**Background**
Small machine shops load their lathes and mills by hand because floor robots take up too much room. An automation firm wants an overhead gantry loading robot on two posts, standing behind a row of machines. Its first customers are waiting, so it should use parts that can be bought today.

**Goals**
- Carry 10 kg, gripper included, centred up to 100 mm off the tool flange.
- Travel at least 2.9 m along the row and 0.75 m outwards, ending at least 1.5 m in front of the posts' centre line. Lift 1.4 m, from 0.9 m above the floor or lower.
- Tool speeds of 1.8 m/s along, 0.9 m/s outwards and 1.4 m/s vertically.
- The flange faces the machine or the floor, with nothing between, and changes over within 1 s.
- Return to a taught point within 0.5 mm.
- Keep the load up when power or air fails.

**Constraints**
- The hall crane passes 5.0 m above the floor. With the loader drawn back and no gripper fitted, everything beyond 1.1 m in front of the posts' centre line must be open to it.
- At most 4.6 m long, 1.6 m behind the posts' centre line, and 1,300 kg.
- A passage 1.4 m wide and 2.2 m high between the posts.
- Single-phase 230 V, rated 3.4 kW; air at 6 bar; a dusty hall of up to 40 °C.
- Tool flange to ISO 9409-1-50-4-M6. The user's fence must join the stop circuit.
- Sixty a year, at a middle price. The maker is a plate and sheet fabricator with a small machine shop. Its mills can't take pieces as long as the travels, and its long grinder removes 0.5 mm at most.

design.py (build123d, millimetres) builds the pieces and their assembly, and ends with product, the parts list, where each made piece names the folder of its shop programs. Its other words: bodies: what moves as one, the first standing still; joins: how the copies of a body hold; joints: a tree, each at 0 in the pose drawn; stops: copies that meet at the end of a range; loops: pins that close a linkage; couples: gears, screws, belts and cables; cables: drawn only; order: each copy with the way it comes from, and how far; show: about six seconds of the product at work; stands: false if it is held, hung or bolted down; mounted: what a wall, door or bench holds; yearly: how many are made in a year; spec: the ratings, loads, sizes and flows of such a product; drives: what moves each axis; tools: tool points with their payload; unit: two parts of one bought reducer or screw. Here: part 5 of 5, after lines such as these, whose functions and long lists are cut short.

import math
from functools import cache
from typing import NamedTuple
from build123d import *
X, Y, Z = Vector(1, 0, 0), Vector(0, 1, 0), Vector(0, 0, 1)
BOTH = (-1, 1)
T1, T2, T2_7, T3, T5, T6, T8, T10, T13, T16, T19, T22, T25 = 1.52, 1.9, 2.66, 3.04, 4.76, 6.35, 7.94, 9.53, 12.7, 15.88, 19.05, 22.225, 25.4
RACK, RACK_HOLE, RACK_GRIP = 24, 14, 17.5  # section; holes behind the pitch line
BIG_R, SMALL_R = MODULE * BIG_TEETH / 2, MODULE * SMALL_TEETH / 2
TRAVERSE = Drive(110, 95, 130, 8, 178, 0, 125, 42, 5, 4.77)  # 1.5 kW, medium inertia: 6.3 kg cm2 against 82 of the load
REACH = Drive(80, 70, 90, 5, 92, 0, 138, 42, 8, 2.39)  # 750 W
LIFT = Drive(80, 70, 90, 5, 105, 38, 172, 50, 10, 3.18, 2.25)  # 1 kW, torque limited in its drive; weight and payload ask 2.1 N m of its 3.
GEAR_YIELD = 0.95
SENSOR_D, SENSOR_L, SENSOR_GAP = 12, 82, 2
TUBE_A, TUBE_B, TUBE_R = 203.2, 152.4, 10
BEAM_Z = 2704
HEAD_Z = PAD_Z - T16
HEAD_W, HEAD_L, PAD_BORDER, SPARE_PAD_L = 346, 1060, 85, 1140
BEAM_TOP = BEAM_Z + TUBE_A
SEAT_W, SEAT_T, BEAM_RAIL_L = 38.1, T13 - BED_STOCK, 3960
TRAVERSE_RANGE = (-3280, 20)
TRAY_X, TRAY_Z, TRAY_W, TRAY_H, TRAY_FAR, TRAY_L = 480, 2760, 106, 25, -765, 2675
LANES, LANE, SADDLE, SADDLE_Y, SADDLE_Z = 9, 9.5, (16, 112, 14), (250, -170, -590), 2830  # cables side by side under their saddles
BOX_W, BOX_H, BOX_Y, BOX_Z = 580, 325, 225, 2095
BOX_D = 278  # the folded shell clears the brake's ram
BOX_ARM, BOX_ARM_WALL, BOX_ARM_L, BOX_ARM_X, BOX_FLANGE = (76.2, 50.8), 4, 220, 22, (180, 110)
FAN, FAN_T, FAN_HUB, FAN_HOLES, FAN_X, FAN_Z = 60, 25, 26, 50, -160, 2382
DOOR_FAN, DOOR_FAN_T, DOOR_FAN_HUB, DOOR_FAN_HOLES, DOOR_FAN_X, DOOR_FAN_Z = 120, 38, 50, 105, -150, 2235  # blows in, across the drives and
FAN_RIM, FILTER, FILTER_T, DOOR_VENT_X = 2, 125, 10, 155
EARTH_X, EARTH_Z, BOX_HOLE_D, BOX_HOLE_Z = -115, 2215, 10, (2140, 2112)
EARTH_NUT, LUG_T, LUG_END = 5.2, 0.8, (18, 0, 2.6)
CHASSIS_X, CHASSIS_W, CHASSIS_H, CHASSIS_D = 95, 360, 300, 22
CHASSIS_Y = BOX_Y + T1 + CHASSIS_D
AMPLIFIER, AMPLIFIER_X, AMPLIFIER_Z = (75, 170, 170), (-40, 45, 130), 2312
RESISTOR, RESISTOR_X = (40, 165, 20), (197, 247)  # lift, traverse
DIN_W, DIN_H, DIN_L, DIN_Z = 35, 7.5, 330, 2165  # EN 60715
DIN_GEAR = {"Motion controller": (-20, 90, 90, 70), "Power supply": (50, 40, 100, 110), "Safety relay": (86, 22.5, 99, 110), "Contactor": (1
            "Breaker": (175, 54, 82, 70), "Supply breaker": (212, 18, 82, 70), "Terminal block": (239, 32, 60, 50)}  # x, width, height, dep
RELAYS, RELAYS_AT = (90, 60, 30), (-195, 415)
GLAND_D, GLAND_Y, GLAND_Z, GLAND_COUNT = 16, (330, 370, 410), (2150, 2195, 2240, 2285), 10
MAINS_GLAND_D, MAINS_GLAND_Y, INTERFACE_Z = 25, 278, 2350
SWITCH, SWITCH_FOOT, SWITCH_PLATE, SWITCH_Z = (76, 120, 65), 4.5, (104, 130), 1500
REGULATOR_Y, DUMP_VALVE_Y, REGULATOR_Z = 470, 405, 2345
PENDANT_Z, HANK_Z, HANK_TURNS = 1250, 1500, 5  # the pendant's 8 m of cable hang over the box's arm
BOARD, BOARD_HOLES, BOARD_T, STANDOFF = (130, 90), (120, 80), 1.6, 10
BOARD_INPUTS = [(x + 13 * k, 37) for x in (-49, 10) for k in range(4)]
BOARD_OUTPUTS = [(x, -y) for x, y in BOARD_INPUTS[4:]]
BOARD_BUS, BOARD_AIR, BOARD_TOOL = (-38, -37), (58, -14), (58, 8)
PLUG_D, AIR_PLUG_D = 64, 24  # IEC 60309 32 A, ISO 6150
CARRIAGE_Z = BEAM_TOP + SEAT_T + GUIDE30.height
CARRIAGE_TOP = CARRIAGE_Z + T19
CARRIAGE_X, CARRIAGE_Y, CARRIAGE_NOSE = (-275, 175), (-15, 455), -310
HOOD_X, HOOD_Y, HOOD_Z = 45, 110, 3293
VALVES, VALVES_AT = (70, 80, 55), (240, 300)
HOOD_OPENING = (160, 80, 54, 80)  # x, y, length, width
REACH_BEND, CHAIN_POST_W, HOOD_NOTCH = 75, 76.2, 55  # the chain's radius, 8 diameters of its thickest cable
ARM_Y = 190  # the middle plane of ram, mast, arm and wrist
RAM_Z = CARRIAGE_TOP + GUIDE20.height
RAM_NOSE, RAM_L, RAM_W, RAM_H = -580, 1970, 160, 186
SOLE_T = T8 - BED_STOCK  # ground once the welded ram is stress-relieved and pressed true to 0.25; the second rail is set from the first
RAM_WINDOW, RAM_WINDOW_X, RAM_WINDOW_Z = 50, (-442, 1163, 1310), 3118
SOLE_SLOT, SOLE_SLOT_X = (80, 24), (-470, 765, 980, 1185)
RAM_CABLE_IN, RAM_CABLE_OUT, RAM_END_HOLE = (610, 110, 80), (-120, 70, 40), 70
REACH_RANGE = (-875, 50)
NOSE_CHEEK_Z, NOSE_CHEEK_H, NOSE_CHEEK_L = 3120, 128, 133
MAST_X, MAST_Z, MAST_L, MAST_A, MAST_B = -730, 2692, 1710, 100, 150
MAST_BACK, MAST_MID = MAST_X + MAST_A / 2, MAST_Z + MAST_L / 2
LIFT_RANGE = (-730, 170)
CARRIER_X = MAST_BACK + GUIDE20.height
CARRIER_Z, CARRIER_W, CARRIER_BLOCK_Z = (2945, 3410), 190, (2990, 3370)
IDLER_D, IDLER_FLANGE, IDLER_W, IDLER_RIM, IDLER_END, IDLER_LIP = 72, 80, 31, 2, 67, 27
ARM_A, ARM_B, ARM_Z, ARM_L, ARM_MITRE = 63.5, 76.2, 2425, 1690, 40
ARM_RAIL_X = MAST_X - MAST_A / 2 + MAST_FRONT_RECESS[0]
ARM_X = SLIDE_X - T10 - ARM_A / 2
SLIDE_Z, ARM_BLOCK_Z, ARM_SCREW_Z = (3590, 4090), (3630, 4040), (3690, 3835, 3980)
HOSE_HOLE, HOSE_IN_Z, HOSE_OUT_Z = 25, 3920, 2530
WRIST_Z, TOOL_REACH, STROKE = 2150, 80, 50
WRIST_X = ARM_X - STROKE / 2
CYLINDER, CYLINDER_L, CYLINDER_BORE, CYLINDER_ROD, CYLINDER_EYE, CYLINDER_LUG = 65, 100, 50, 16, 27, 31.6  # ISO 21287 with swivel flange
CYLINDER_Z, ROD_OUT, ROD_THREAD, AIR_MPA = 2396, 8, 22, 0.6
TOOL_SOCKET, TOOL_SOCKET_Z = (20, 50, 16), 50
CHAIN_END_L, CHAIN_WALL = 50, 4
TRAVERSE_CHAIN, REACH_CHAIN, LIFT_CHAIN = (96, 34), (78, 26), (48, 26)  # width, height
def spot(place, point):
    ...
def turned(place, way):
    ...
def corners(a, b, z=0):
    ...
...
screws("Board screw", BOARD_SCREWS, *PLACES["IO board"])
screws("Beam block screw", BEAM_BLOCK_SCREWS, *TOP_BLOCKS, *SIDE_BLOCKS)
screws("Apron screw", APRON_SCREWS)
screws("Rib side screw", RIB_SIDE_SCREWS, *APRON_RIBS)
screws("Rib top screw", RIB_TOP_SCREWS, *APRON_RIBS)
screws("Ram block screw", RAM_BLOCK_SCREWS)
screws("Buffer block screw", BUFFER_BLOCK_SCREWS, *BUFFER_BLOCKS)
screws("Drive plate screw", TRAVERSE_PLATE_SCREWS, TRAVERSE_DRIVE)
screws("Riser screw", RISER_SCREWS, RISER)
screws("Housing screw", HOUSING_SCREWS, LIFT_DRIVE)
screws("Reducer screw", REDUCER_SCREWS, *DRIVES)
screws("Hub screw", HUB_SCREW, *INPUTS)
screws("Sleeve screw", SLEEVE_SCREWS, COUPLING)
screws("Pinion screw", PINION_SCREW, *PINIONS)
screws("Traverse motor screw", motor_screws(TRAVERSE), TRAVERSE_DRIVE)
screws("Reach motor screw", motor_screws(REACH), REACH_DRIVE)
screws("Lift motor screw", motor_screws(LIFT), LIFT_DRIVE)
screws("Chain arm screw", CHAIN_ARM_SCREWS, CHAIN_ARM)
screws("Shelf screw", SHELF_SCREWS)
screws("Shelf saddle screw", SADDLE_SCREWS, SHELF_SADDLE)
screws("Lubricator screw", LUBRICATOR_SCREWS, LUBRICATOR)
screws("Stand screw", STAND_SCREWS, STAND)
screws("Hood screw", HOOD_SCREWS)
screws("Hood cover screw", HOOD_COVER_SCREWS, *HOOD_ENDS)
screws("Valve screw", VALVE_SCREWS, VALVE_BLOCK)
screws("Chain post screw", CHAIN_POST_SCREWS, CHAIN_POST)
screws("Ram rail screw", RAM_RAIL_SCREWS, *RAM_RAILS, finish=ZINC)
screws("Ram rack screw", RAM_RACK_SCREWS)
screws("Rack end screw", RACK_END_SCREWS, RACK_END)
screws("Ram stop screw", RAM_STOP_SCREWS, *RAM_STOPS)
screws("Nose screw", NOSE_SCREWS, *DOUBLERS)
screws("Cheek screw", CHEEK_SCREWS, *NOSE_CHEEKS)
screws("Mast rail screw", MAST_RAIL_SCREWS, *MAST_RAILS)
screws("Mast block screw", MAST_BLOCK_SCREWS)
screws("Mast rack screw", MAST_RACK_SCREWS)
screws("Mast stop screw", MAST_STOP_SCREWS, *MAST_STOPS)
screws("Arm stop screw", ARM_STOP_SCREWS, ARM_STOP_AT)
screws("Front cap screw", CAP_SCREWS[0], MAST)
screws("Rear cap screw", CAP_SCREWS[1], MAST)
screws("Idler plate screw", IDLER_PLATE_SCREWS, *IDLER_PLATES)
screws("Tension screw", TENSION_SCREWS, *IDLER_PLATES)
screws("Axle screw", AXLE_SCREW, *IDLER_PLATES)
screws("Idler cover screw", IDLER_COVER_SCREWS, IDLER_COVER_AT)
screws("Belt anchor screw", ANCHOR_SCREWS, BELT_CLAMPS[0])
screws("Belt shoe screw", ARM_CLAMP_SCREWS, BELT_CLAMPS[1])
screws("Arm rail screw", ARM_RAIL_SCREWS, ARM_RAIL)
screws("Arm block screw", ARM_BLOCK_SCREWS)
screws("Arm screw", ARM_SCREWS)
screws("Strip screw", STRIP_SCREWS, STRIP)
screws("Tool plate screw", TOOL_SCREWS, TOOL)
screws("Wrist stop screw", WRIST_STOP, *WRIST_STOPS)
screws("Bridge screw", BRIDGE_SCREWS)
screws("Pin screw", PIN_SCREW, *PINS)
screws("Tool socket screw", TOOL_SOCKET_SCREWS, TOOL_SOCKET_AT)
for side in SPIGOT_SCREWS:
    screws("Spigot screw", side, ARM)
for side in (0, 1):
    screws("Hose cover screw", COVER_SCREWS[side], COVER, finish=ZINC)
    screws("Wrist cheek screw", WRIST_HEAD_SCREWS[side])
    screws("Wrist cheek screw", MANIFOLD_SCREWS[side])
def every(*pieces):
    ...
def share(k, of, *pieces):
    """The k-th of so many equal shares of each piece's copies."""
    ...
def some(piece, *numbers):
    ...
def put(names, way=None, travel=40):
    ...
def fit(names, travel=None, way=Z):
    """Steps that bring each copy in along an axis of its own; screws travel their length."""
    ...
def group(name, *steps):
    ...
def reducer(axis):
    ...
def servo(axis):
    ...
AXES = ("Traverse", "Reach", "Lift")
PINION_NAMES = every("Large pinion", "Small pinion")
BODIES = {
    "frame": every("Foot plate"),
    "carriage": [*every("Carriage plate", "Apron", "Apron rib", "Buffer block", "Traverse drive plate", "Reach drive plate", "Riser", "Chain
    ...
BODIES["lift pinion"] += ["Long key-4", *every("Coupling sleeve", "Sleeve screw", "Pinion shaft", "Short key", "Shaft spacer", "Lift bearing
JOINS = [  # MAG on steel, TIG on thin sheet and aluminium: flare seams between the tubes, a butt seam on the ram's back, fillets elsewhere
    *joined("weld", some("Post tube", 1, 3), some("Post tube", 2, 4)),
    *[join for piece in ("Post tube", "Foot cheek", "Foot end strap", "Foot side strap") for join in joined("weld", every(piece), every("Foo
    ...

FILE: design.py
def post_steps(k):
    gussets = ("Foot cheek", "Foot end strap", "Foot side strap", "Stub cheek", "Stub strap", "Rib cheek", "Rib strap", "Knee cheek", "Knee strap")
    return group(f"post {k + 1}", put(f"Post tube-{2 * k + 1}"), put(f"Post tube-{2 * k + 2}", -Y), put(share(k, 2, "Foot plate"), -Z), put(share(k, 2, "Head plate"), Z),
                 fit(share(k, 2, *gussets), 400, X), fit(share(k, 2, "Head lug") + ["Switch plate-1"] * (k == 0), 20), fit(share(k, 2, "Jack screw")))


def pinion_steps(k):
    return [*fit([PINION_NAMES[k]], 50), *fit(share(k, 3, "Pinion washer"), 20), *fit(share(k, 3, "Pinion screw"))]


def reducer_steps(k):
    return [*put(reducer(AXES[k]), turned(DRIVES[k], -Z), 90), *fit(share(k, 3, "Reducer screw")), *fit([f"Long key-{k + 1}"], 12, X)]


def servo_steps(k):
    return [*put(servo(AXES[k]), turned(DRIVES[k], -Z), 50), *fit(every(f"{AXES[k]} motor screw")), *fit([f"Hub screw-{k + 1}"], 75)]


def sensor_steps(k):
    return [*fit(share(k, 3, "Proximity sensor"), 90), *fit(share(k, 3, "Sensor nut"), 30)]


def dog_steps(k):
    return [*fit(share(k, 3, "Sensor dog"), 30), *fit(share(k, 3, "Dog screw"))]


def chain_steps(axis, k):
    return [*fit(share(k, 2, f"{axis} chain end"), 30), *fit(share(k, 2, f"{axis} chain screw"))]


def board_steps(k):
    return [*fit(share(k, 2, "IO board"), 30), *fit(share(k, 2, "Board screw"))]


def cheek_steps(k):
    return [*fit(share(k, 2, "Cheek washer"), 10), *fit(share(k, 2, "Cheek screw"))]


def nose_steps(k):
    return [*fit(share(k, 2, "Nose washer"), 10), *fit(share(k, 2, "Nose screw")), *fit(share(k, 2, "Nose dowel"), 35)]


def earth_steps(k, *lugs):
    return fit([f"Earth screw-{k}"]) + [step for name in (f"Earth nut-{2 * k - 1}", *some("Earth lug", *lugs), f"Earth nut-{2 * k}") for step in fit([name], 20)]


def bearing(use, k):
    return [f"{use} bearing inner ring-{k}", f"{use} bearing outer ring-{k}"]


def idler_steps(k):
    return [*group(f"idler {k}", put(f"Idler-{k}"), put(bearing("Idler", 2 * k - 1), Y), put(bearing("Idler", 2 * k), Y), put(f"Circlip-{k}", Y),
                   put(f"Idler axle-{k}", Y), put(f"Idler spacer-{k}", -Y)), *put(f"@idler {k}", Y)]


ORDER = [
    *post_steps(0), *put("@post 1"), *post_steps(1), *put("@post 2", Z), *fit(every("Anchor"), 60),
    *group("beam", put("Front beam tube-1"), put("Rear beam tube-1", X), put(every("Mounting frame", "Spare frame"), -Z), fit(every("Beam end plate", "Rail seat", "Rack seat", "Beam stop"), 40),
           fit(every("Beam rail"), 40), fit(every("Beam rail screw")), put("Beam rack-1", Z), fit(every("Beam rack screw")), dog_steps(0),
           put(some("Guide block 30", 1, 3), Y, 600), put(some("Guide block 30", 2, 4), Y, 250), fit(every("Large buffer"), 110, -Z), fit(every("Buffer nut"), 100)),
    *put("@beam", Z), *fit(every("Head washer"), 20), *fit(every("Head screw"), 280), *fit(every("Post rivet nut", "Beam rivet nut"), 25, -Z),
    *[step for k in (1, 2, 3) for step in (*group(f"tray bracket {k}", put(f"Tray flange-{k}"), put(f"Tray arm-{k}", X)), *put(f"@tray bracket {k}", X))], *fit(every("Tray flange screw")),
    *fit(every("Tray arm rivet nut"), 25, -Z),
    *group("tray", put("Tray-1"), fit(every("Tray nut"), 10), chain_steps("Traverse", 0)), *put("@tray", Z), *fit(every("Tray screw")),
    *group("traverse drive", put("Traverse drive plate-1"), reducer_steps(0), pinion_steps(0), servo_steps(0)),
    *group("carriage", put("Carriage plate-1"), put("@traverse drive", Y, 130), fit(every("Drive plate screw")), put("Cable shelf-1", -Z), put("Shelf saddle-1", Z), fit(every("Shelf screw", "Shelf saddle screw")),
           put(share(0, 2, "Guide block 20") + every("Buffer block"), Z), fit(every("Ram block washer"), 10), fit(every("Ram block screw", "Buffer block screw")), fit(some("Small buffer", 1, 2), 20), sensor_steps(0), sensor_steps(1)),
    *group("apron", put("Apron-1"), put(every("Apron rib"), -X), fit(every("Rib side screw")), fit(some("Dowel", 1, 2), 20)),
    *put("@apron", -X), *fit(share(1, 2, "Beam block washer"), 10), *fit(share(1, 2, "Beam block screw")), *put("@carriage", Z, 100),
    *fit(share(0, 2, "Beam block washer"), 10), *fit(share(0, 2, "Beam block screw") + every("Apron screw", "Rib top screw")),
    *group("chain arm", put("Chain arm-1"), chain_steps("Traverse", 1)), *put("@chain arm", Z), *fit(every("Chain arm screw")),
    *put(every("Lubricator", "Hood stand"), Z), *fit(every("Lubricator screw", "Stand screw")),
    *group("ram", put("Ram shell-1"), fit(every("Ram nut"), 10), put("Ram back-1", Y), fit(every("Ram doubler"), 30), put("Ram sole-1", -Z), put("Ram end plate-1", -X), put("Ram end plate-2", X),
           fit(every("Ram rail"), 30), fit(every("Ram rail screw")), put("Rack end-1", -Y), put("Ram rack-1", -Y), fit(every("Rack end screw", "Ram rack screw")), dog_steps(1),
           put("Ram stop-1", -Z), fit(share(0, 2, "Ram stop screw")), put(every("Ram inlet grommet", "Ram outlet grommet"), Z), put("Nose grommet-1", -X), chain_steps("Reach", 1)),
    *put("@ram", -X, 1750), *put("Ram stop-2", -Z), *fit(share(1, 2, "Ram stop screw")),
    *group("reach drive", put("Reach drive plate-1"), reducer_steps(1), pinion_steps(1), servo_steps(1)), *put("Riser-1", -Y), *put("@reach drive", Z, 220), *fit(every("Riser screw")),
    *group("lift shaft", put("Pinion shaft-1"), put(bearing("Lift", 1), -X, 70), put("Shaft spacer-1", -X, 60), fit(["Short key-1", "Long key-4"], 12, X), put("Coupling sleeve-1", X)),
    *group("lift drive", put("Lift drive plate-1"), reducer_steps(2), put("@lift shaft", -X, 50), fit(every("Sleeve screw")), put("Lift housing-1", -X, 130), pinion_steps(2)),
    *group("carrier", put("Carrier-1"), put("Nose cheek-2", X), fit(["Dowel-3"], 40), cheek_steps(1), sensor_steps(2), chain_steps("Lift", 0)),
    *group("arm tube", put("Arm tube-1"), fit(every("Arm cap", "Arm grommet"), 20)),
    *group("lift", put("Mast-1"), fit(every("Mast rail", "Arm rail") + ["Mast rack-1"], 40), fit(every("Mast rail screw", "Arm rail screw", "Mast rack screw")), dog_steps(2),
           put(some("Guide block 20", 6, 8), -Z, 750), put(some("Guide block 20", 5, 7), -Z, 380), put("Guide block 15-1", Z, 830), put("Guide block 15-2", Z, 420),
           put(every("Mast stop"), X), fit(every("Mast stop screw")), fit(some("Small buffer", 3, 4), 20),
           put(every("Idler plate"), Y), fit(every("Idler plate screw")), idler_steps(1), idler_steps(2), fit(every("Axle screw")), [{"put": ["Belt-1"], "in_place": "wound"}],  # an endless belt, slipped over the slack idlers
           put("Mast bottom cap-1", -Z), put("Mast top cap-1", Z), fit(every("Front cap screw", "Rear cap screw", "Tension screw")),
           fit(every("Idler cover"), 60), fit(every("Idler cover screw")),
           put("Belt anchor-1", X), put("@carrier", X, 60), fit(every("Mast block screw")), put("Belt clamp-1", Y, 60), fit(every("Belt anchor screw")),
           put("Arm stop-1", -X, 90), fit(every("Arm stop screw")), fit(["Small buffer-5"], 20),
           put("@lift drive", X, 80), fit(every("Housing screw")), servo_steps(2),
           put("Belt shoe-1", -X), put("Slide plate-1", -X), fit(every("Arm block screw")), fit(every("Grease nipple"), 10), put("Belt clamp-2", Y, 60), fit(every("Belt shoe screw")), chain_steps("Lift", 1),
           put("@arm tube", -X), fit(every("Arm screw")), put("Hose cover-1", -X), put("Arm strip-1", -Y), fit(every("Hose cover screw", "Strip screw"))),
    *put("@lift", Y, 300), *nose_steps(1), *put("Nose cheek-1", -Y), *nose_steps(0), *cheek_steps(0),
    *group("knuckle", put("Knuckle-1"), put("Knuckle bush-1", Y, 25)),
    *group("cylinder", put(every("Cylinder barrel", "Cylinder rod")), put("Rod nut-1", -Z, 25), put("@knuckle", -Z, 25), put(every("Reed switch"), X, 10), fit(every("Throttle elbow"), 10)),
    *group("flip", put("Flip block-1"), put(bearing("Wrist", 1), -Y, 15), put(bearing("Wrist", 2), Y, 15), fit(some("Dowel", 4, 5), 20),
           put("@cylinder", X, 60), put("Lever pin-1", -Y, 70), fit(every("Wrist spacer"), 40)),
    *group("stops", put("Stop bridge-1"), fit(every("Wrist stop screw", "Wrist absorber"), 60), fit(every("Stop nut", "Absorber nut"), 35)),
    *group("manifold", put("Wrist manifold-1"), put("@stops", -Z), fit(every("Bridge screw")), fit(every("Air elbow", "Tool socket"), 10), fit(every("Tool socket screw"))),
    *group("wrist", put("Wrist head-1"), put("Wrist cheek-1", -Y), put("@flip", -Z), put(every("Wrist pin"), -Y, 100), [{"put": ["@manifold"], "path": [(0, 0, 5), (-130, 0, 0)]}],
           put("Wrist cheek-2", Y), fit(every("Wrist cheek screw")), fit(every("Pin washer"), 10), fit(every("Pin screw"))),  # the pins line the cheeks up before any screw is in
    *put("@wrist", -Z, 60), *fit(every("Spigot screw")), *put("Tool plate-1", -X, 20), *fit(every("Tool plate screw")),
    *group("hood", put("Hood base-1"), fit(every("Hood nut"), 10), fit(share(1, 2, "Standoff"), 15, -Z), put(every("Valve block", "Chain post", "Hood grommet", "Lead grommet"), Z, 120),
           fit(every("Valve screw", "Chain post screw")), chain_steps("Reach", 0), board_steps(1)),
    *put("@hood", Z), *fit(every("Hood screw")), *put("Hood cover-1", Z, 120), *fit(every("Hood cover screw")),
    *group("box bracket", put("Box flange-1"), put("Box arm-1", Y), fit(every("Box arm rivet nut"), 25, -Z)), *put("@box bracket", Y), *fit(every("Box flange screw")),
    *group("chassis", put("Box chassis-1"), fit(every("Chassis nut"), 10)),
    *group("box", put("Box shell-1"), put("Box floor-1", Y, BOX_D), put("@chassis", Y, BOX_D), put("Box side-1", -X), put("Box gland side-1", X), fit(every("Door nut"), 10), fit(share(0, 2, "Standoff"), 15, -Z),
           earth_steps(1, 1, 2, 3), fit(every("Gland", "Gland nut", "Mains gland", "Interface socket", "Panel nut", "Fan", "Air regulator", "Dump valve"), 20),
           fit(every("Fan screw", "Regulator screw")), fit(every("Box grommet"), 10), board_steps(0)),
    *put("@box", Y, BOX_D), *fit(every("Box screw")), *put(every("Servo drive", "Braking resistor", "DIN rail"), Y, BOX_D), *fit(every("Gear screw", "DIN rail screw")),
    *[{"put": [f"{name}-1"], "path": [(CHASSIS_X - DIN_L / 2 - x - wide / 2 - 2, 0, 0), (0, BOX_D, 0)]} for name, (x, wide, _, _) in reversed(DIN_GEAR.items())],  # each snaps on from the front
    *put("Relay block-1", Z, 40), *fit(every("Relay screw")),
    *fit(every("Bond lug"), 10), *fit(every("Bond screw")), *group("door", put("Box door-1"), earth_steps(2, 4), fit(every("Door fan", "Inlet filter"), 20), fit(every("Filter screw"))),
    *put("@door", Y, 2 * DOOR_FAN_T), *fit(every("Door screw")), *put(every("Pendant", "Stop button"), Y),
    *fit(every("Cable saddle", "Main switch"), 20), *fit(every("Saddle screw", "Switch screw")), *put(every("Mains plug", "Air plug"), Z),
]


# ================================================================ Cables and hoses
MAINS_D, POWER_D, SIGNAL_D, BRAKE_D, AIR_D, HOSE_D, BRANCH_D, WIRE_D, LEAD_D = 14, 9, 7, 6, 8, 6, 8, 4, 3
SHEATH, TUBING, WIRING, EARTH = "black rubber", "#1c1e22 plastic", "grey plastic", "#7fa82a plastic"
CABLES = []


def cable(d, finish, *route):
    """A run through its corners, rounded to 3.2 diameters. A name changes the body; a fourth number is a corner's own radius."""
    stops = []
    for item in route:
        if isinstance(item, str):
            body = item
        else:
            stops.append((body, Vector(tuple(item)[:3]), (*item, 3.2 * d)[3]))
    ways = [(b[1] - a[1]).normalized() for a, b in zip(stops, stops[1:])]
    through = [(*stops[0][:2], ways[0])]
    for (body, corner, radius), before, after in zip(stops[1:], ways, ways[1:]):
        reach = radius * math.tan(math.radians(before.get_angle(after) / 2))
        through += [(body, corner - before * reach, before), (body, corner + after * reach, after)]
    through.append((*stops[-1][:2], ways[-1]))
    through = [b for a, b in zip([None, *through], through) if not a or (b[1] - a[1]).length > 0.5]
    CABLES.append({"d": d, "finish": finish, "through": [[body, [round(v, 2) for v in p], [round(v, 4) for v in way]] for body, p, way in through]})


def ahead(place, point, way, distance):
    """A terminal and the corner in front of it."""
    return spot(place, point), spot(place, Vector(point) + way * distance)


# In the control box
def drive_plug(k, x, y):
    return spot(AMPLIFIERS[k], (x, y, AMPLIFIER[2]))


def terminal(name, x, row):
    middle, _, high, deep = DIN_GEAR[name]
    return Vector(middle + x, CHASSIS_Y + 0.7 * deep, DIN_Z + row * (high / 2 - 5)) if row else Vector(middle + x, CHASSIS_Y + deep, DIN_Z)


def board_plug(board, place):
    return spot(board, (*place, BOARD_T))


def wire(a, b, level, d=WIRE_D, finish=WIRING):
    cable(d, finish, "frame", a, (a.X, level, a.Z), (b.X, level, b.Z), b)


def to_relays(x, high, b, level=RELAYS_AT[1] + 10):
    a = spot(RELAY_BLOCK, (x, level - RELAYS_AT[1], RELAYS[2]))
    cable(WIRE_D, WIRING, "frame", a, a + Z * high, (b.X, level, b.Z), b)


def out_of_box(start, row, column, depth=468):
    """From a terminal along the door and out through a gland."""
    gland, level, x = GLANDS[3 * row + column].position, depth + 11 * column, 226 + 11 * column
    return "frame", start, (start.X, level, start.Z), (x, level, gland.Z), (x, gland.Y, gland.Z)


below, above = (ahead(MAIN_SWITCH, (0, s * (SWITCH[1] / 2 + 25), SWITCH[2] / 2), Y * s, 70) for s in BOTH)
cable(MAINS_D, SHEATH, "frame", *below, (300, 200, 980, 500), (430, 200, 650, 900), (640, 200, PLUG_D / 2, 120), MAINS_PLUG.position)
cable(MAINS_D, SHEATH, "frame", *above, (250, 190, 1800, 200), (370, MAINS_GLAND_Y, 1990, 200), (380, MAINS_GLAND_Y, GLAND_Z[0], 60),
      (DIN_GEAR["Terminal block"][0] + DIN_GEAR["Terminal block"][1] / 2, MAINS_GLAND_Y, GLAND_Z[0]))
cable(AIR_D, TUBING, "frame", spot(REGULATOR, (-20, 0, 21)), spot(DUMP_VALVE, (20, 0, 21)))
end = spot(DUMP_VALVE, (-11, 45, 30))
cable(WIRE_D, SHEATH, *out_of_box(terminal("Safety relay", 0, 1), 3, 0, 438), spot(GLANDS[9], (0, 0, 42)), (end.X, GLAND_Y[0], end.Z), end)
cable(AIR_D, TUBING, "frame", *ahead(REGULATOR, (20, 0, 21), X, 50), (311, 540, 2000, 80), (270, 215, 1600, 500), (312, 215, 960, 600), (465, 215, 650, 900),
      (660, AIR_PLUG.position.Y, AIR_PLUG_D / 2, 120), AIR_PLUG.position)
HANK_R, hank = BOX_ARM[0] / 2 + 8, []
end = spot(PENDANT, (HANK_R - BOX_ARM_X, 125, 25))
for k in range(HANK_TURNS, 0, -1):
    y, x = end.Y + (SIGNAL_D + 1) * k, end.X + 2 * HANK_R
    hank += [(end.X, y, HANK_Z, HANK_R), (x, y - 4, HANK_Z, HANK_R), (x, y - 4, BOX_Z + SIGNAL_D), (end.X, y - SIGNAL_D - 1, BOX_Z + SIGNAL_D)]
cable(SIGNAL_D, SHEATH, *out_of_box(terminal("Safety relay", 0, -1), 0, 1), (345, GLAND_Y[1], GLAND_Z[0]), (345, 500, 2075), (-155, 500, 2080, 50), (-175, 290, 2035, 60),
      (-35, 250, 2075), (*hank[0][:2], 1950, 100), *hank, end)
wire(terminal("Terminal block", 6, -1), terminal("Contactor", 12, -1), 350, POWER_D)
wire(terminal("Terminal block", 6, 1), terminal("Supply breaker", 0, -1), 330, POWER_D)
inlet, frame, strap, door, post, post_top, beam = (ahead(lug, LUG_END, X, 16) for lug in EARTH_LUGS + BONDS)
cable(WIRE_D, EARTH, "frame", *inlet, (EARTH_X, 400, inlet[1].Z), (EARTH_X + 30, 400, DIN_Z - 20), (205, 400, DIN_Z - 20), (215, 362, DIN_Z), *ahead(Pos(terminal("Terminal block", 8, 0)), (0, 0, 0), Y, 50)[::-1])
cable(WIRE_D, EARTH, "frame", *strap, strap[1] + Y * 70, (-260, 340, BOX_HOLE_Z[0]), (-260, 390, BOX_HOLE_Z[0]), (-120, 400, BOX_HOLE_Z[0]), (-120, 450, BOX_HOLE_Z[0]), door[1] - Y * 40, *door[::-1])
cable(WIRE_D, EARTH, "frame", *frame, frame[1] + (0, 18, -14), (EARTH_X, frame[1].Y + 18, BOX_HOLE_Z[0]), (EARTH_X, 200, BOX_HOLE_Z[0]), (post[0].X + 10, 200, BOX_HOLE_Z[0]), *post[::-1])
cable(WIRE_D, EARTH, "frame", *post_top, (post[0].X, 0, 2350), (HEAD_W / 2 + 8, 0, HEAD_Z - 20), (HEAD_W / 2 + 8, 0, BEAM_Z + 8), *beam[::-1])
wire(terminal("Contactor", -8, 1), terminal("Breaker", 8, 1), 350, POWER_D)
wire(terminal("Supply breaker", 0, 1), terminal("Power supply", 10, 0), 404)
wire(terminal("Power supply", -12, -1), terminal("Motion controller", 25, -1), 370)
wire(terminal("Power supply", 0, -1), terminal("Safety relay", -8, -1), 370)
wire(terminal("Safety relay", 8, -1), terminal("Contactor", -3, -1), 370)
wire(terminal("Safety relay", -5, 0), terminal("Motion controller", 30, 1), 380)
wire(terminal("Safety relay", 7, 1), spot(RESISTORS[0], (10, -65, RESISTOR[2])), 412, LEAD_D)  # the resistors' cut-outs
wire(*[spot(place, (-10, -65, RESISTOR[2])) for place in RESISTORS], 285, LEAD_D)
wire(terminal("Safety relay", 0, 0), board_plug(BOX_BOARD, BOARD_INPUTS[7]), 392, LEAD_D)
wire(terminal("Motion controller", -35, 1), board_plug(BOX_BOARD, BOARD_BUS), 340)
for s in BOTH:
    wire(board_plug(BOX_BOARD, BOARD_OUTPUTS[0]) + X * 1.25 * s, spot(FAN_AT, (16 - 1.25 * s, -28, FAN_T)), 290, 2)
    wire(terminal("Power supply", -10, 0) + Z * 1.25 * s, spot(DOOR_FAN_AT, (DOOR_FAN / 2 - FAN_RIM, 1.25 * s - 20, DOOR_FAN_T)), 410, 2)  # pulled off the fan to lift the door away; without their slack
for k, resistor, level in zip((2, 0), RESISTORS, (440, 468)):
    wire(drive_plug(k, -18, 25), spot(resistor, (0, 58, RESISTOR[2])), level, BRAKE_D)
to_relays(-36, 30, board_plug(BOX_BOARD, BOARD_OUTPUTS[2]))
to_relays(-18, 30, board_plug(BOX_BOARD, BOARD_INPUTS[3]))
to_relays(0, 195, drive_plug(2, 14, -16), 440)
to_relays(18, 65, terminal("Power supply", -12, 1))
to_relays(36, 20, terminal("Safety relay", 7, 0))
end, before = ahead(INTERFACE, (0, 0, -14), -Z, 26)
start = spot(RELAY_BLOCK, (RELAYS[0] / 2, -25, 10))
cable(BRANCH_D, WIRING, "frame", start, (before.X + 8, start.Y, start.Z), (before.X + 8, start.Y, end.Z), before - X * 3, end)
for k in range(3):
    wire(terminal("Breaker", 18 * (k - 1), 0), drive_plug(k, -9, 50), 448 + 9 * (k % 2), BRANCH_D)
    wire(drive_plug(k - 1, 14, 36) if k else terminal("Motion controller", -10, 0), drive_plug(k, 14, 24), 434)
    wire(drive_plug(k - 1, 10, 16) if k else terminal("Safety relay", -6, 1), drive_plug(k, 18, 16), 430, LEAD_D)  # stop and safe torque off

# From the box along the beam, through the traverse chain to the carriage
TRAY_RUN, CARRIAGE_RUN, OVER_RAM = TRAY_Z + T2 + TRAVERSE_CHAIN[1] / 2, CARRIAGE_Z + POWER_D / 2 + 0.2, HOOD_Z - 45
TRAVERSE_BOW = TRAVERSE_CHAIN_ENDS[0].position.Y - 150


def lane(k):
    return TRAY_X + (k - LANES // 2) * LANE


def to_carriage(x, y, level, k, turn_y):
    z, bow = SADDLE_Z + (level - LANES // 2) * LANE, (CARRIAGE_RUN - TRAY_RUN) / 2
    return ((x, y, z), (TUBE_B + POWER_D / 2 + 0.3, y, z), (TUBE_B + POWER_D / 2 + 0.3, TRAY_FAR + 90, z), (lane(k), TRAY_FAR + 90, z), (lane(k), TRAY_FAR - 250, TRAY_RUN, 300),
            (lane(k), TRAVERSE_BOW, TRAY_RUN, bow), (lane(k), TRAVERSE_BOW, CARRIAGE_RUN, bow), "carriage", (lane(k), turn_y, CARRIAGE_RUN))


def trunk(start, row, column, k, turn_y):
    x, y = 372 - 11 * row, GLAND_Y[column]
    return *out_of_box(start, row, column), (x, y, GLAND_Z[row]), *to_carriage(x, y, min(3 * (2 - row) + column, 7), k, turn_y)


def into_hood(k, y):
    x, rise = HOOD_X + HOOD_OPENING[0] + POWER_D * (k - LANES // 2), 284 + LANE * k
    return (x, rise, CARRIAGE_RUN), (x, rise, OVER_RAM), (x, y, OVER_RAM)


# From the hood through the reach chain into the ram
HOOD_RUN, RAM_RUN = (end.position.Z + REACH_CHAIN[1] / 2 for end in REACH_CHAIN_ENDS)
REACH_BOW, NOSE_HOLE_Z = REACH_CHAIN_ENDS[1].position.X + 130, RAM_Z + SOLE_T + (RAM_H - T2_7) / 2


def into_ram(y, z):
    return (REACH_BOW, y, HOOD_RUN, REACH_BEND), (REACH_BOW, y, RAM_RUN, REACH_BEND), "ram", (RAM_CABLE_IN[0] + 25, y, RAM_RUN), (RAM_CABLE_IN[0] - 40, y, z)


for j, (d, row, plug) in enumerate(((POWER_D, 2, (-16, -22)), (SIGNAL_D, 1, (26, -60)))):  # motor cables, then encoder cables
    end = spot(MOTORS[0], plugs(TRAVERSE)[j])
    cable(d, SHEATH, *trunk(drive_plug(0, *plug), row, 2, 7 + j, end.Y + LANE * j), (215 + 12 * j, end.Y + LANE * j, CARRIAGE_RUN), (215 + 12 * j, end.Y, end.Z, 60), end)
    end = spot(MOTORS[1], plugs(REACH)[j])
    cable(d, SHEATH, *trunk(drive_plug(1, *plug), row, 1, j, 100 + LANE * j), (230 - 12 * j, 100 + LANE * j, CARRIAGE_RUN), (230 - 12 * j, -50 - 12 * j, CARRIAGE_RUN),
          (230 - 12 * j, -50 - 12 * j, CARRIAGE_RUN + 60 + 12 * j), (end.X + 30 + 9 * j, end.Y, CARRIAGE_RUN + 60 + 12 * j), end + X * (30 + 9 * j), end)
LIFT_CABLES = ((POWER_D, drive_plug(2, -16, -22), 4, -29.5, 0, 45), (SIGNAL_D, drive_plug(2, 26, -60), 3, -21, 14, 27),
               (BRAKE_D, spot(RELAY_BLOCK, (0, RELAYS[1] / 2, 25)), 5, -14, 23, 36))  # motor, encoder, brake: lane, place in the reach chain, and aside and above at the motor
for j, (d, start, k, across, aside, above) in enumerate(LIFT_CABLES):
    end, x = spot(MOTORS[2], plugs(LIFT)[j]), RAM_CABLE_OUT[0] - 24
    *rise, last = into_hood(k, ARM_Y + across)
    cable(d, SHEATH, *trunk(start, 2 - j, 0, k, rise[0][1]), *rise, last, (*last[:2], HOOD_RUN), *into_ram(ARM_Y + across, RAM_TOP - 45),
          (x, end.Y + aside, RAM_TOP - 45), (x, end.Y + aside, end.Z + above), end + Z * above, end)
end, way = board_plug(HOOD_BOARD, BOARD_BUS), into_hood(2, ARM_Y - 30)
cable(SIGNAL_D, SHEATH, *trunk(terminal("Motion controller", 0, -1), 0, 2, 2, way[0][1]), *way, (*way[2][:2], HOOD_Z + 85), (end.X, end.Y, HOOD_Z + 85), end)
way = into_hood(6, ARM_Y + 20)
cable(AIR_D, TUBING, "frame", *ahead(DUMP_VALVE, (-20, 0, 21), -X, 35), *to_carriage(BOX_W / 2 + 21, DUMP_VALVE_Y - 55, 8, 6, way[0][1]), *way,
      (*way[2][:2], HOOD_Z + 9), (way[2][0], VALVES_AT[1] - VALVES[1] / 2, HOOD_Z + 9))

# From the ram's nose through the lift chain and down the arm
LIFT_BOW, BEHIND_CARRIER, VALVE_PORT_X = MAST_Z + MAST_L - 70, (RAM_NOSE + CARRIER_X + T19) / 2, VALVES_AT[0] - VALVES[0] / 2 + 3


def from_board(socket, y):
    start = board_plug(HOOD_BOARD, socket)
    return "carriage", start, start + Z * 20, (start.X, y, HOOD_RUN)


def to_wrist(y, level, aside, dx, dz):
    up, down = (end.position.X - LIFT_CHAIN[1] / 2 for end in LIFT_CHAIN_ENDS)
    z, y_chain, x = NOSE_CHEEK_Z + NOSE_CHEEK_H / 2 + level, LIFT_CHAIN_ENDS[0].position.Y + aside, ARM_X + dx
    return (*into_ram(y, RAM_TOP - 56), (RAM_WINDOW_X[0] - 30, y, RAM_TOP - 56), (RAM_NOSE + 50, y - 10, NOSE_HOLE_Z), (BEHIND_CARRIER, y - 10, NOSE_HOLE_Z), (BEHIND_CARRIER, y - 10, z),
            (BEHIND_CARRIER, y_chain, z), (up, y_chain, z), "mast", (up, y_chain, LIFT_BOW, (up - down) / 2), (down, y_chain, LIFT_BOW, (up - down) / 2),
            "arm", (down, y_chain, HOSE_IN_Z - 1.5 * aside), (x, ARM_Y + 60, HOSE_IN_Z + dz), (x, ARM_Y - dz, HOSE_IN_Z + dz), (x, ARM_Y - dz, HOSE_OUT_Z - dz), (x, ARM_Y + 68 - dz, HOSE_OUT_Z - dz))

for k, elbow in enumerate(PLACES["Throttle elbow"] + PLACES["Air elbow"][:2]):  # two hoses to the cylinder, two to the gripper's ports
    y, port_y, x = ARM_Y + 31 - 6.5 * k, VALVES_AT[1] - 26 + 22 * (k // 2) + 8 * (k % 2), VALVE_PORT_X - 22 - 7 * k
    mouth, before = ahead(elbow, ELBOW_MOUTH, X, (62, 50, 82, 42)[k])
    cable(HOSE_D, TUBING, "carriage", (VALVE_PORT_X, port_y, HOOD_Z + 40), (x, port_y, HOOD_Z + 40), (x, y, HOOD_RUN),
          *to_wrist(y, 6 + 6.5 * k, 16 - 6.5 * k, -3.3 * BOTH[k % 2], 3.3 * BOTH[k // 2]),
          (before.X + 22 - 14 * k, before.Y, ARM_Z) if k < 2 else (ARM_X - 20 - 7 * k, ARM_Y + 90 - 9 * k, ARM_Z), before, mouth)
for k, reed in enumerate(REEDS):
    y, (end, before) = ARM_Y + 6 - 3.5 * k, ahead(reed, (REED[0] / 2, 0, 0), X, 28 + 5 * k)
    cable(LEAD_D, SHEATH, *from_board(BOARD_INPUTS[4 + k], y), *to_wrist(y, 31 + 3.5 * k, -9 - 3.5 * k, 3.5 * k, 8.4),
          (before.X, ARM_Y + 50, ARM_Z + 40), before, end)
y, (end, before) = ARM_Y - 8.5, ahead(TOOL_SOCKET_AT, (0, 11 - TOOL_SOCKET[1] / 2, 12), -Y, 25)
cable(WIRE_D, SHEATH, *from_board(BOARD_TOOL, y), *to_wrist(y, 39, -16.5, -3.6, 8), (ARM_X - 48, ARM_Y + 46, ARM_Z + 60), (before.X, ARM_Y + 12, ARM_Z - 25), before, end)
for k, sensor in enumerate(LIFT_SENSORS):
    y, end = ARM_Y - 4.5 + 3.5 * k, spot(sensor, (0, 0, SENSOR_L))
    cable(LEAD_D, SHEATH, *from_board(BOARD_INPUTS[7 - k], y), *into_ram(y, RAM_Z + 30), (SOLE_SLOT_X[0] - 20, y, RAM_Z + 30), (SOLE_SLOT_X[0] - 20, y, end.Z), end + X * 30, end)

# On the carriage
for k, sensor in enumerate(TRAVERSE_SENSORS + REACH_SENSORS):
    end, tail, (dx, dy, _) = board_plug(HOOD_BOARD, BOARD_INPUTS[k]), spot(sensor, (0, 0, SENSOR_L)), corners(4, 4)[k]
    x, y, z, top = LEAD_HOLE.position.X + dx, LEAD_HOLE.position.Y + dy, CARRIAGE_TOP + 44 - 4 * k, HOOD_Z + 56 + 4 * k
    start = [(tail.X, tail.Y, z), (tail.X + 30, y, z)] if k < 2 else [(px, py, tail.Z - 4 * k - 8) for px, py in ((tail.X, tail.Y), (CARRIAGE_X[0] - 12, tail.Y), (CARRIAGE_X[0] - 12, y))] + [(CARRIAGE_X[0] - 12, y, z)]
    cable(LEAD_D, SHEATH, "carriage", tail, *start, (x, y, z), (x, y, top), (end.X, end.Y, top), end)
for k, socket in enumerate([*BOARD_OUTPUTS[::-1], BOARD_AIR]):  # four coils and the pressure switch
    coil, end, top = spot(VALVE_BLOCK, (-26 + 8 * (k % 2), 22 * (k // 2 - 1) + 4 * BOTH[k % 2], VALVES[2])), board_plug(HOOD_BOARD, socket), HOOD_Z + 94 + 4 * (k // 4)
    cable(LEAD_D, WIRING, "carriage", coil, (coil.X, coil.Y, top), (end.X, end.Y, top), end)
cable(WIRE_D, "clear", "carriage", *ahead(LUBRICATOR, (0, -27, 20), -Y, 61), Vector(OIL_HOLE) + Z * 20, (*OIL_HOLE[:2], BEAM_TOP + SEAT_T + RACK + 3))  # grease to the rack


def chain_sides(chain, ends, bow, *bodies):
    way, side = turned(ends[0], X), turned(ends[0], Y) * (chain[0] - CHAIN_WALL) / 2
    a, b = (spot(end, (CHAIN_END_L / 2, 0, chain[1] / 2)) for end in ends)
    gap, count = b - a - way * (b - a).dot(way), chain[1] // CHAIN_WALL
    for s in BOTH:
        for out in (CHAIN_WALL * (k - (count - 1) / 2) for k in range(count)):
            start, end = (p + side * s + gap.normalized() * out * sign for p, sign in zip((a, b), BOTH))
            first, second = ((*(p + way * (bow + out - p.dot(way))), gap.length / 2 + out) for p in (start, end))
            cable(CHAIN_WALL, PLASTIC, bodies[0], start, bodies[1], first, second, bodies[2], end)


chain_sides(TRAVERSE_CHAIN, TRAVERSE_CHAIN_ENDS, -TRAVERSE_BOW, "frame", "frame", "carriage")
chain_sides(REACH_CHAIN, REACH_CHAIN_ENDS, REACH_BOW, "carriage", "carriage", "ram")
chain_sides(LIFT_CHAIN, LIFT_CHAIN_ENDS, LIFT_BOW, "ram", "mast", "arm")


# ================================================================ The product
def joint(name, kind, on, moves, place, axis, travel=None):
    return {"name": name, "type": kind, "on": on, "moves": moves, "at": tuple(place.position), "axis": tuple(axis), **({"range": travel} if travel else {})}


def servo_axis(axis, drive, radius):
    force = drive.torque * drive.ratio * GEAR_YIELD / radius * 1000
    return {"joint": axis.lower(), "by": [f"{axis} stator-1", f"{axis} rotor-1"], "rated": round(force), "peak": round(drive.overload * force),
            "speed": round(drive.rpm / 60 / drive.ratio * 2 * math.pi * radius), "brake": drive.brake_l > 0}


WRIST_TORQUE = AIR_MPA * math.pi / 4 * (CYLINDER_BORE ** 2 - CYLINDER_ROD ** 2) * STROKE / 2 / 1000
product = {
    "name": "Overhead gantry loading robot",
    "yearly": 60,
    "pieces": PIECES,
    "bodies": BODIES,
    "joins": JOINS,
    "joints": [
        joint("traverse", "slide", "frame", "carriage", Pos(0, ARM_Y, CARRIAGE_Z), Y, TRAVERSE_RANGE),
        joint("reach", "slide", "carriage", "ram", Pos(0, ARM_Y, RAM_Z), X, REACH_RANGE),
        joint("lift", "slide", "ram", "mast", Pos(MAST_BACK, ARM_Y, sum(CARRIER_BLOCK_Z) / 2), Z, LIFT_RANGE),
        joint("telescope", "slide", "mast", "arm", Pos(ARM_RAIL_X, ARM_Y, sum(ARM_BLOCK_Z) / 2), Z, LIFT_RANGE),
        joint("wrist", "hinge", "arm", "flip", WRIST, -Y, (0, 90)),
        joint("cylinder swing", "hinge", "arm", "barrel", CYLINDER_AT, -Y),  # the lever lets it swing 2.4 degrees only
        joint("cylinder stroke", "slide", "barrel", "rod", ROD_END, Z, (0, STROKE)),
        *[joint(f"{axis.lower()} {wheel}", "hinge", on, f"{axis.lower()} {wheel}", place[k], way)
          for k, (axis, on, way) in enumerate(zip(AXES, ("carriage", "carriage", "ram"), (Z, Z, X))) for wheel, place in (("pinion", PINIONS), ("rotor", MOTORS))],
        *[joint(name, "hinge", "mast", name, place, Y) for name, place in zip(("lower idler", "upper idler"), IDLERS)],
    ],
    "loops": [{"between": ["rod", "flip"], "at": tuple(LEVER.position), "axis": tuple(Y)}],
    "couples": [
        *[{"follows": f"{axis.lower()} pinion", "drive": axis.lower(), "ratio": math.degrees(1 / radius), "between": [wheel, rack]}
          for axis, radius, wheel, rack in zip(AXES, (BIG_R, -SMALL_R, SMALL_R), PINION_NAMES, every("Beam rack", "Ram rack", "Mast rack"))],
        *[{"follows": f"{axis.lower()} rotor", "drive": f"{axis.lower()} pinion", "ratio": drive.ratio, "between": [f"{axis} reducer input-1", f"{axis} reducer output-1"], "unit": True}
          for axis, drive in zip(AXES, (TRAVERSE, REACH, LIFT))],
        {"follows": "upper idler", "drive": "lift", "ratio": math.degrees(2 / IDLER_D), "between": ["Idler-2", "Belt clamp-1"], "belt": "Belt-1"},  # the belt pulls from clamp to clamp and the idlers only turn with it
        {"follows": "telescope", "drive": "upper idler", "ratio": math.radians(IDLER_D / 2), "between": ["Belt clamp-2", "Idler-2"], "belt": "Belt-1"},
        {"follows": "lower idler", "drive": "upper idler", "between": ["Idler-1", "Idler-2"], "belt": "Belt-1"},
    ],
    # Ranges run from buffer to buffer. The traverse's shock absorbers take full speed; behind their overtravel sensors the reach brakes from full speed in 42, and the lift in 28 from the 375 mm/s to which its drive has slowed the mast.
    "stops": [
        {"joint": "traverse", "at": TRAVERSE_RANGE[0], "between": ["Carriage plate-1", "Large buffer-1"]},
        {"joint": "traverse", "at": TRAVERSE_RANGE[1], "between": ["Carriage plate-1", "Large buffer-2"]},
        {"joint": "reach", "at": REACH_RANGE[0], "between": ["Ram stop-2", "Small buffer-2"]},
        {"joint": "reach", "at": REACH_RANGE[1], "between": ["Ram stop-1", "Small buffer-1"]},
        {"joint": "lift", "at": LIFT_RANGE[0], "between": ["Small buffer-4", "Carrier-1"]},
        {"joint": "lift", "at": LIFT_RANGE[1], "between": ["Small buffer-3", "Carrier-1"]},
        {"joint": "telescope", "at": LIFT_RANGE[0], "between": ["Slide plate-1", "Small buffer-5"]},
        {"joint": "wrist", "at": 0, "between": ["Flip block-1", "Wrist stop screw-1"]},
        {"joint": "wrist", "at": 90, "between": ["Flip block-1", "Wrist stop screw-2"]},
    ],
    "drives": [servo_axis("Traverse", TRAVERSE, BIG_R), servo_axis("Reach", REACH, SMALL_R), servo_axis("Lift", LIFT, SMALL_R),
               {"joint": "wrist", "by": ["Cylinder barrel-1", "Cylinder rod-1"], "rated": round(WRIST_TORQUE), "peak": round(WRIST_TORQUE), "speed": 180}],
    # The payload's middle lies up to 100 off the plate. The controller holds the tool to 5 m/s2 upward, which asks 27 of the 29.5 N m that keep the wrist on its stop.
    "tools": [{"on": "Tool plate-1", "at": (WRIST_X - TOOL_REACH, ARM_Y, WRIST_Z), "payload_kg": 10}],
    # Rails: 230 V 20 A from the plug by a 14 mm cable, 3 x 4 mm2, through the main switch on the post to the terminal block; from there by 4 mm2 to the contactor and the three C16 breakers,
    #   with 2.5 mm2 on to each drive, and to the C2 breaker, with 0.75 mm2 on to the power supply.
    #   24 V 5 A from the power supply to the controller, the safety relay, the relay block, the door's fan and, by the bus cables, both IO boards; 5 V 0.04 A from each board's regulator.
    #   Air 0.6 MPa from the regulator through the dump valve to the valve block.
    # Earth: 4 mm2 from the terminal block to the box's stud, and on to door, post and beam; to each drive in its mains lead, and to carriage and ram in the motor cables.
    # Motors: traverse 6 A (18 A peak), reach 4 A (12 A peak), lift 5.3 A (limited to 12 A), each from its servo drive by a 9 mm cable, 4 x 1.5 mm2. Encoders: each to its drive by a 7 mm cable.
    # Braking energy: traverse (440 J a stop) and lift each have a 150 W resistor; the reach (75 J) has the one inside its drive.
    # Brake: 24 V 0.5 A from the power supply through a delayed contact of the safety relay and relay 1, which the lift drive's brake output works, by a 6 mm cable of its own.
    # Stop button: by the pendant's cable to the safety relay, stop category 1. Its instant contacts open the drives' stop inputs, the dump valve and the valves' 24 V; the drives brake to rest in 0.3 s;
    #   after 0.5 s its delayed contacts open safe torque off, the contactor and the brake's feed. Without mains, or on a fault of its own, each drive shorts its motor through its dynamic brake; on an overtravel trip it brakes under power, the lift with 5 m/s2 at the tool.
    #   With no coil on, the closed centre holds the wrist where it is, and the gripper's valve stays as it was, behind its check valve. The resistors' cut-outs lie in the same loop.
    #   Belt and pinions are open but for the lower idler: the user adds a fence, whose gate and stop buttons join that loop at the interface socket.
    #   The pendant's key puts its enabling switch in the gate's place in both channels, never in that of a stop button, and has the controller keep the tool to 250 mm/s and not swing the wrist.
    # Hood board (7 mm bus cable, 8 cores): inputs 1 to 4 traverse and reach sensors, 5 and 6 wrist reed switches, 7 and 8 lift sensors, 9 pressure switch (3 mm leads), 10 and 11 the tool socket (4 mm);
    #   outputs 1 to 4 the valves' coils. The overtravel sensors (1, 3, 8) also go by cores of their own straight to the drives.
    # Box board: input 8 the safety relay's state, output 1 the small fan; outputs 2 to 4 and inputs 1 to 4 serve the machine that is loaded, through relays 2 to 8 and the interface socket.
    "cables": CABLES,
    "order": ORDER,
    "show": [
        {"move": {"reach": -450, "lift": -550}, "seconds": 1.2}, {"move": {"reach": -700}, "seconds": 0.5}, {"move": {"reach": -450}, "seconds": 0.4},
        {"move": {"lift": 0}, "seconds": 1.2}, {"move": {"traverse": -1650, "reach": -150, "wrist": 90}, "seconds": 1.6}, {"move": {"lift": -650}, "seconds": 1.3},
        {"move": {"lift": 0}, "seconds": 1.3}, {"move": {"traverse": 0, "reach": 0, "wrist": 0}, "seconds": 1.6}],
    "stands": False,
    "mounted": every("Foot plate", "Anchor"),
    "spec": {"grams": 1130000, "volts": 230, "watts": 3400,
             "flows": [{"of": "air", "bar": 10 * AIR_MPA, "in": tuple(spot(MANIFOLD * a, (0, 0, -6))), "out": tuple(spot(MANIFOLD * b, (0, 0, -6)))} for a, b in zip(INLETS, OUTLETS)]},
}
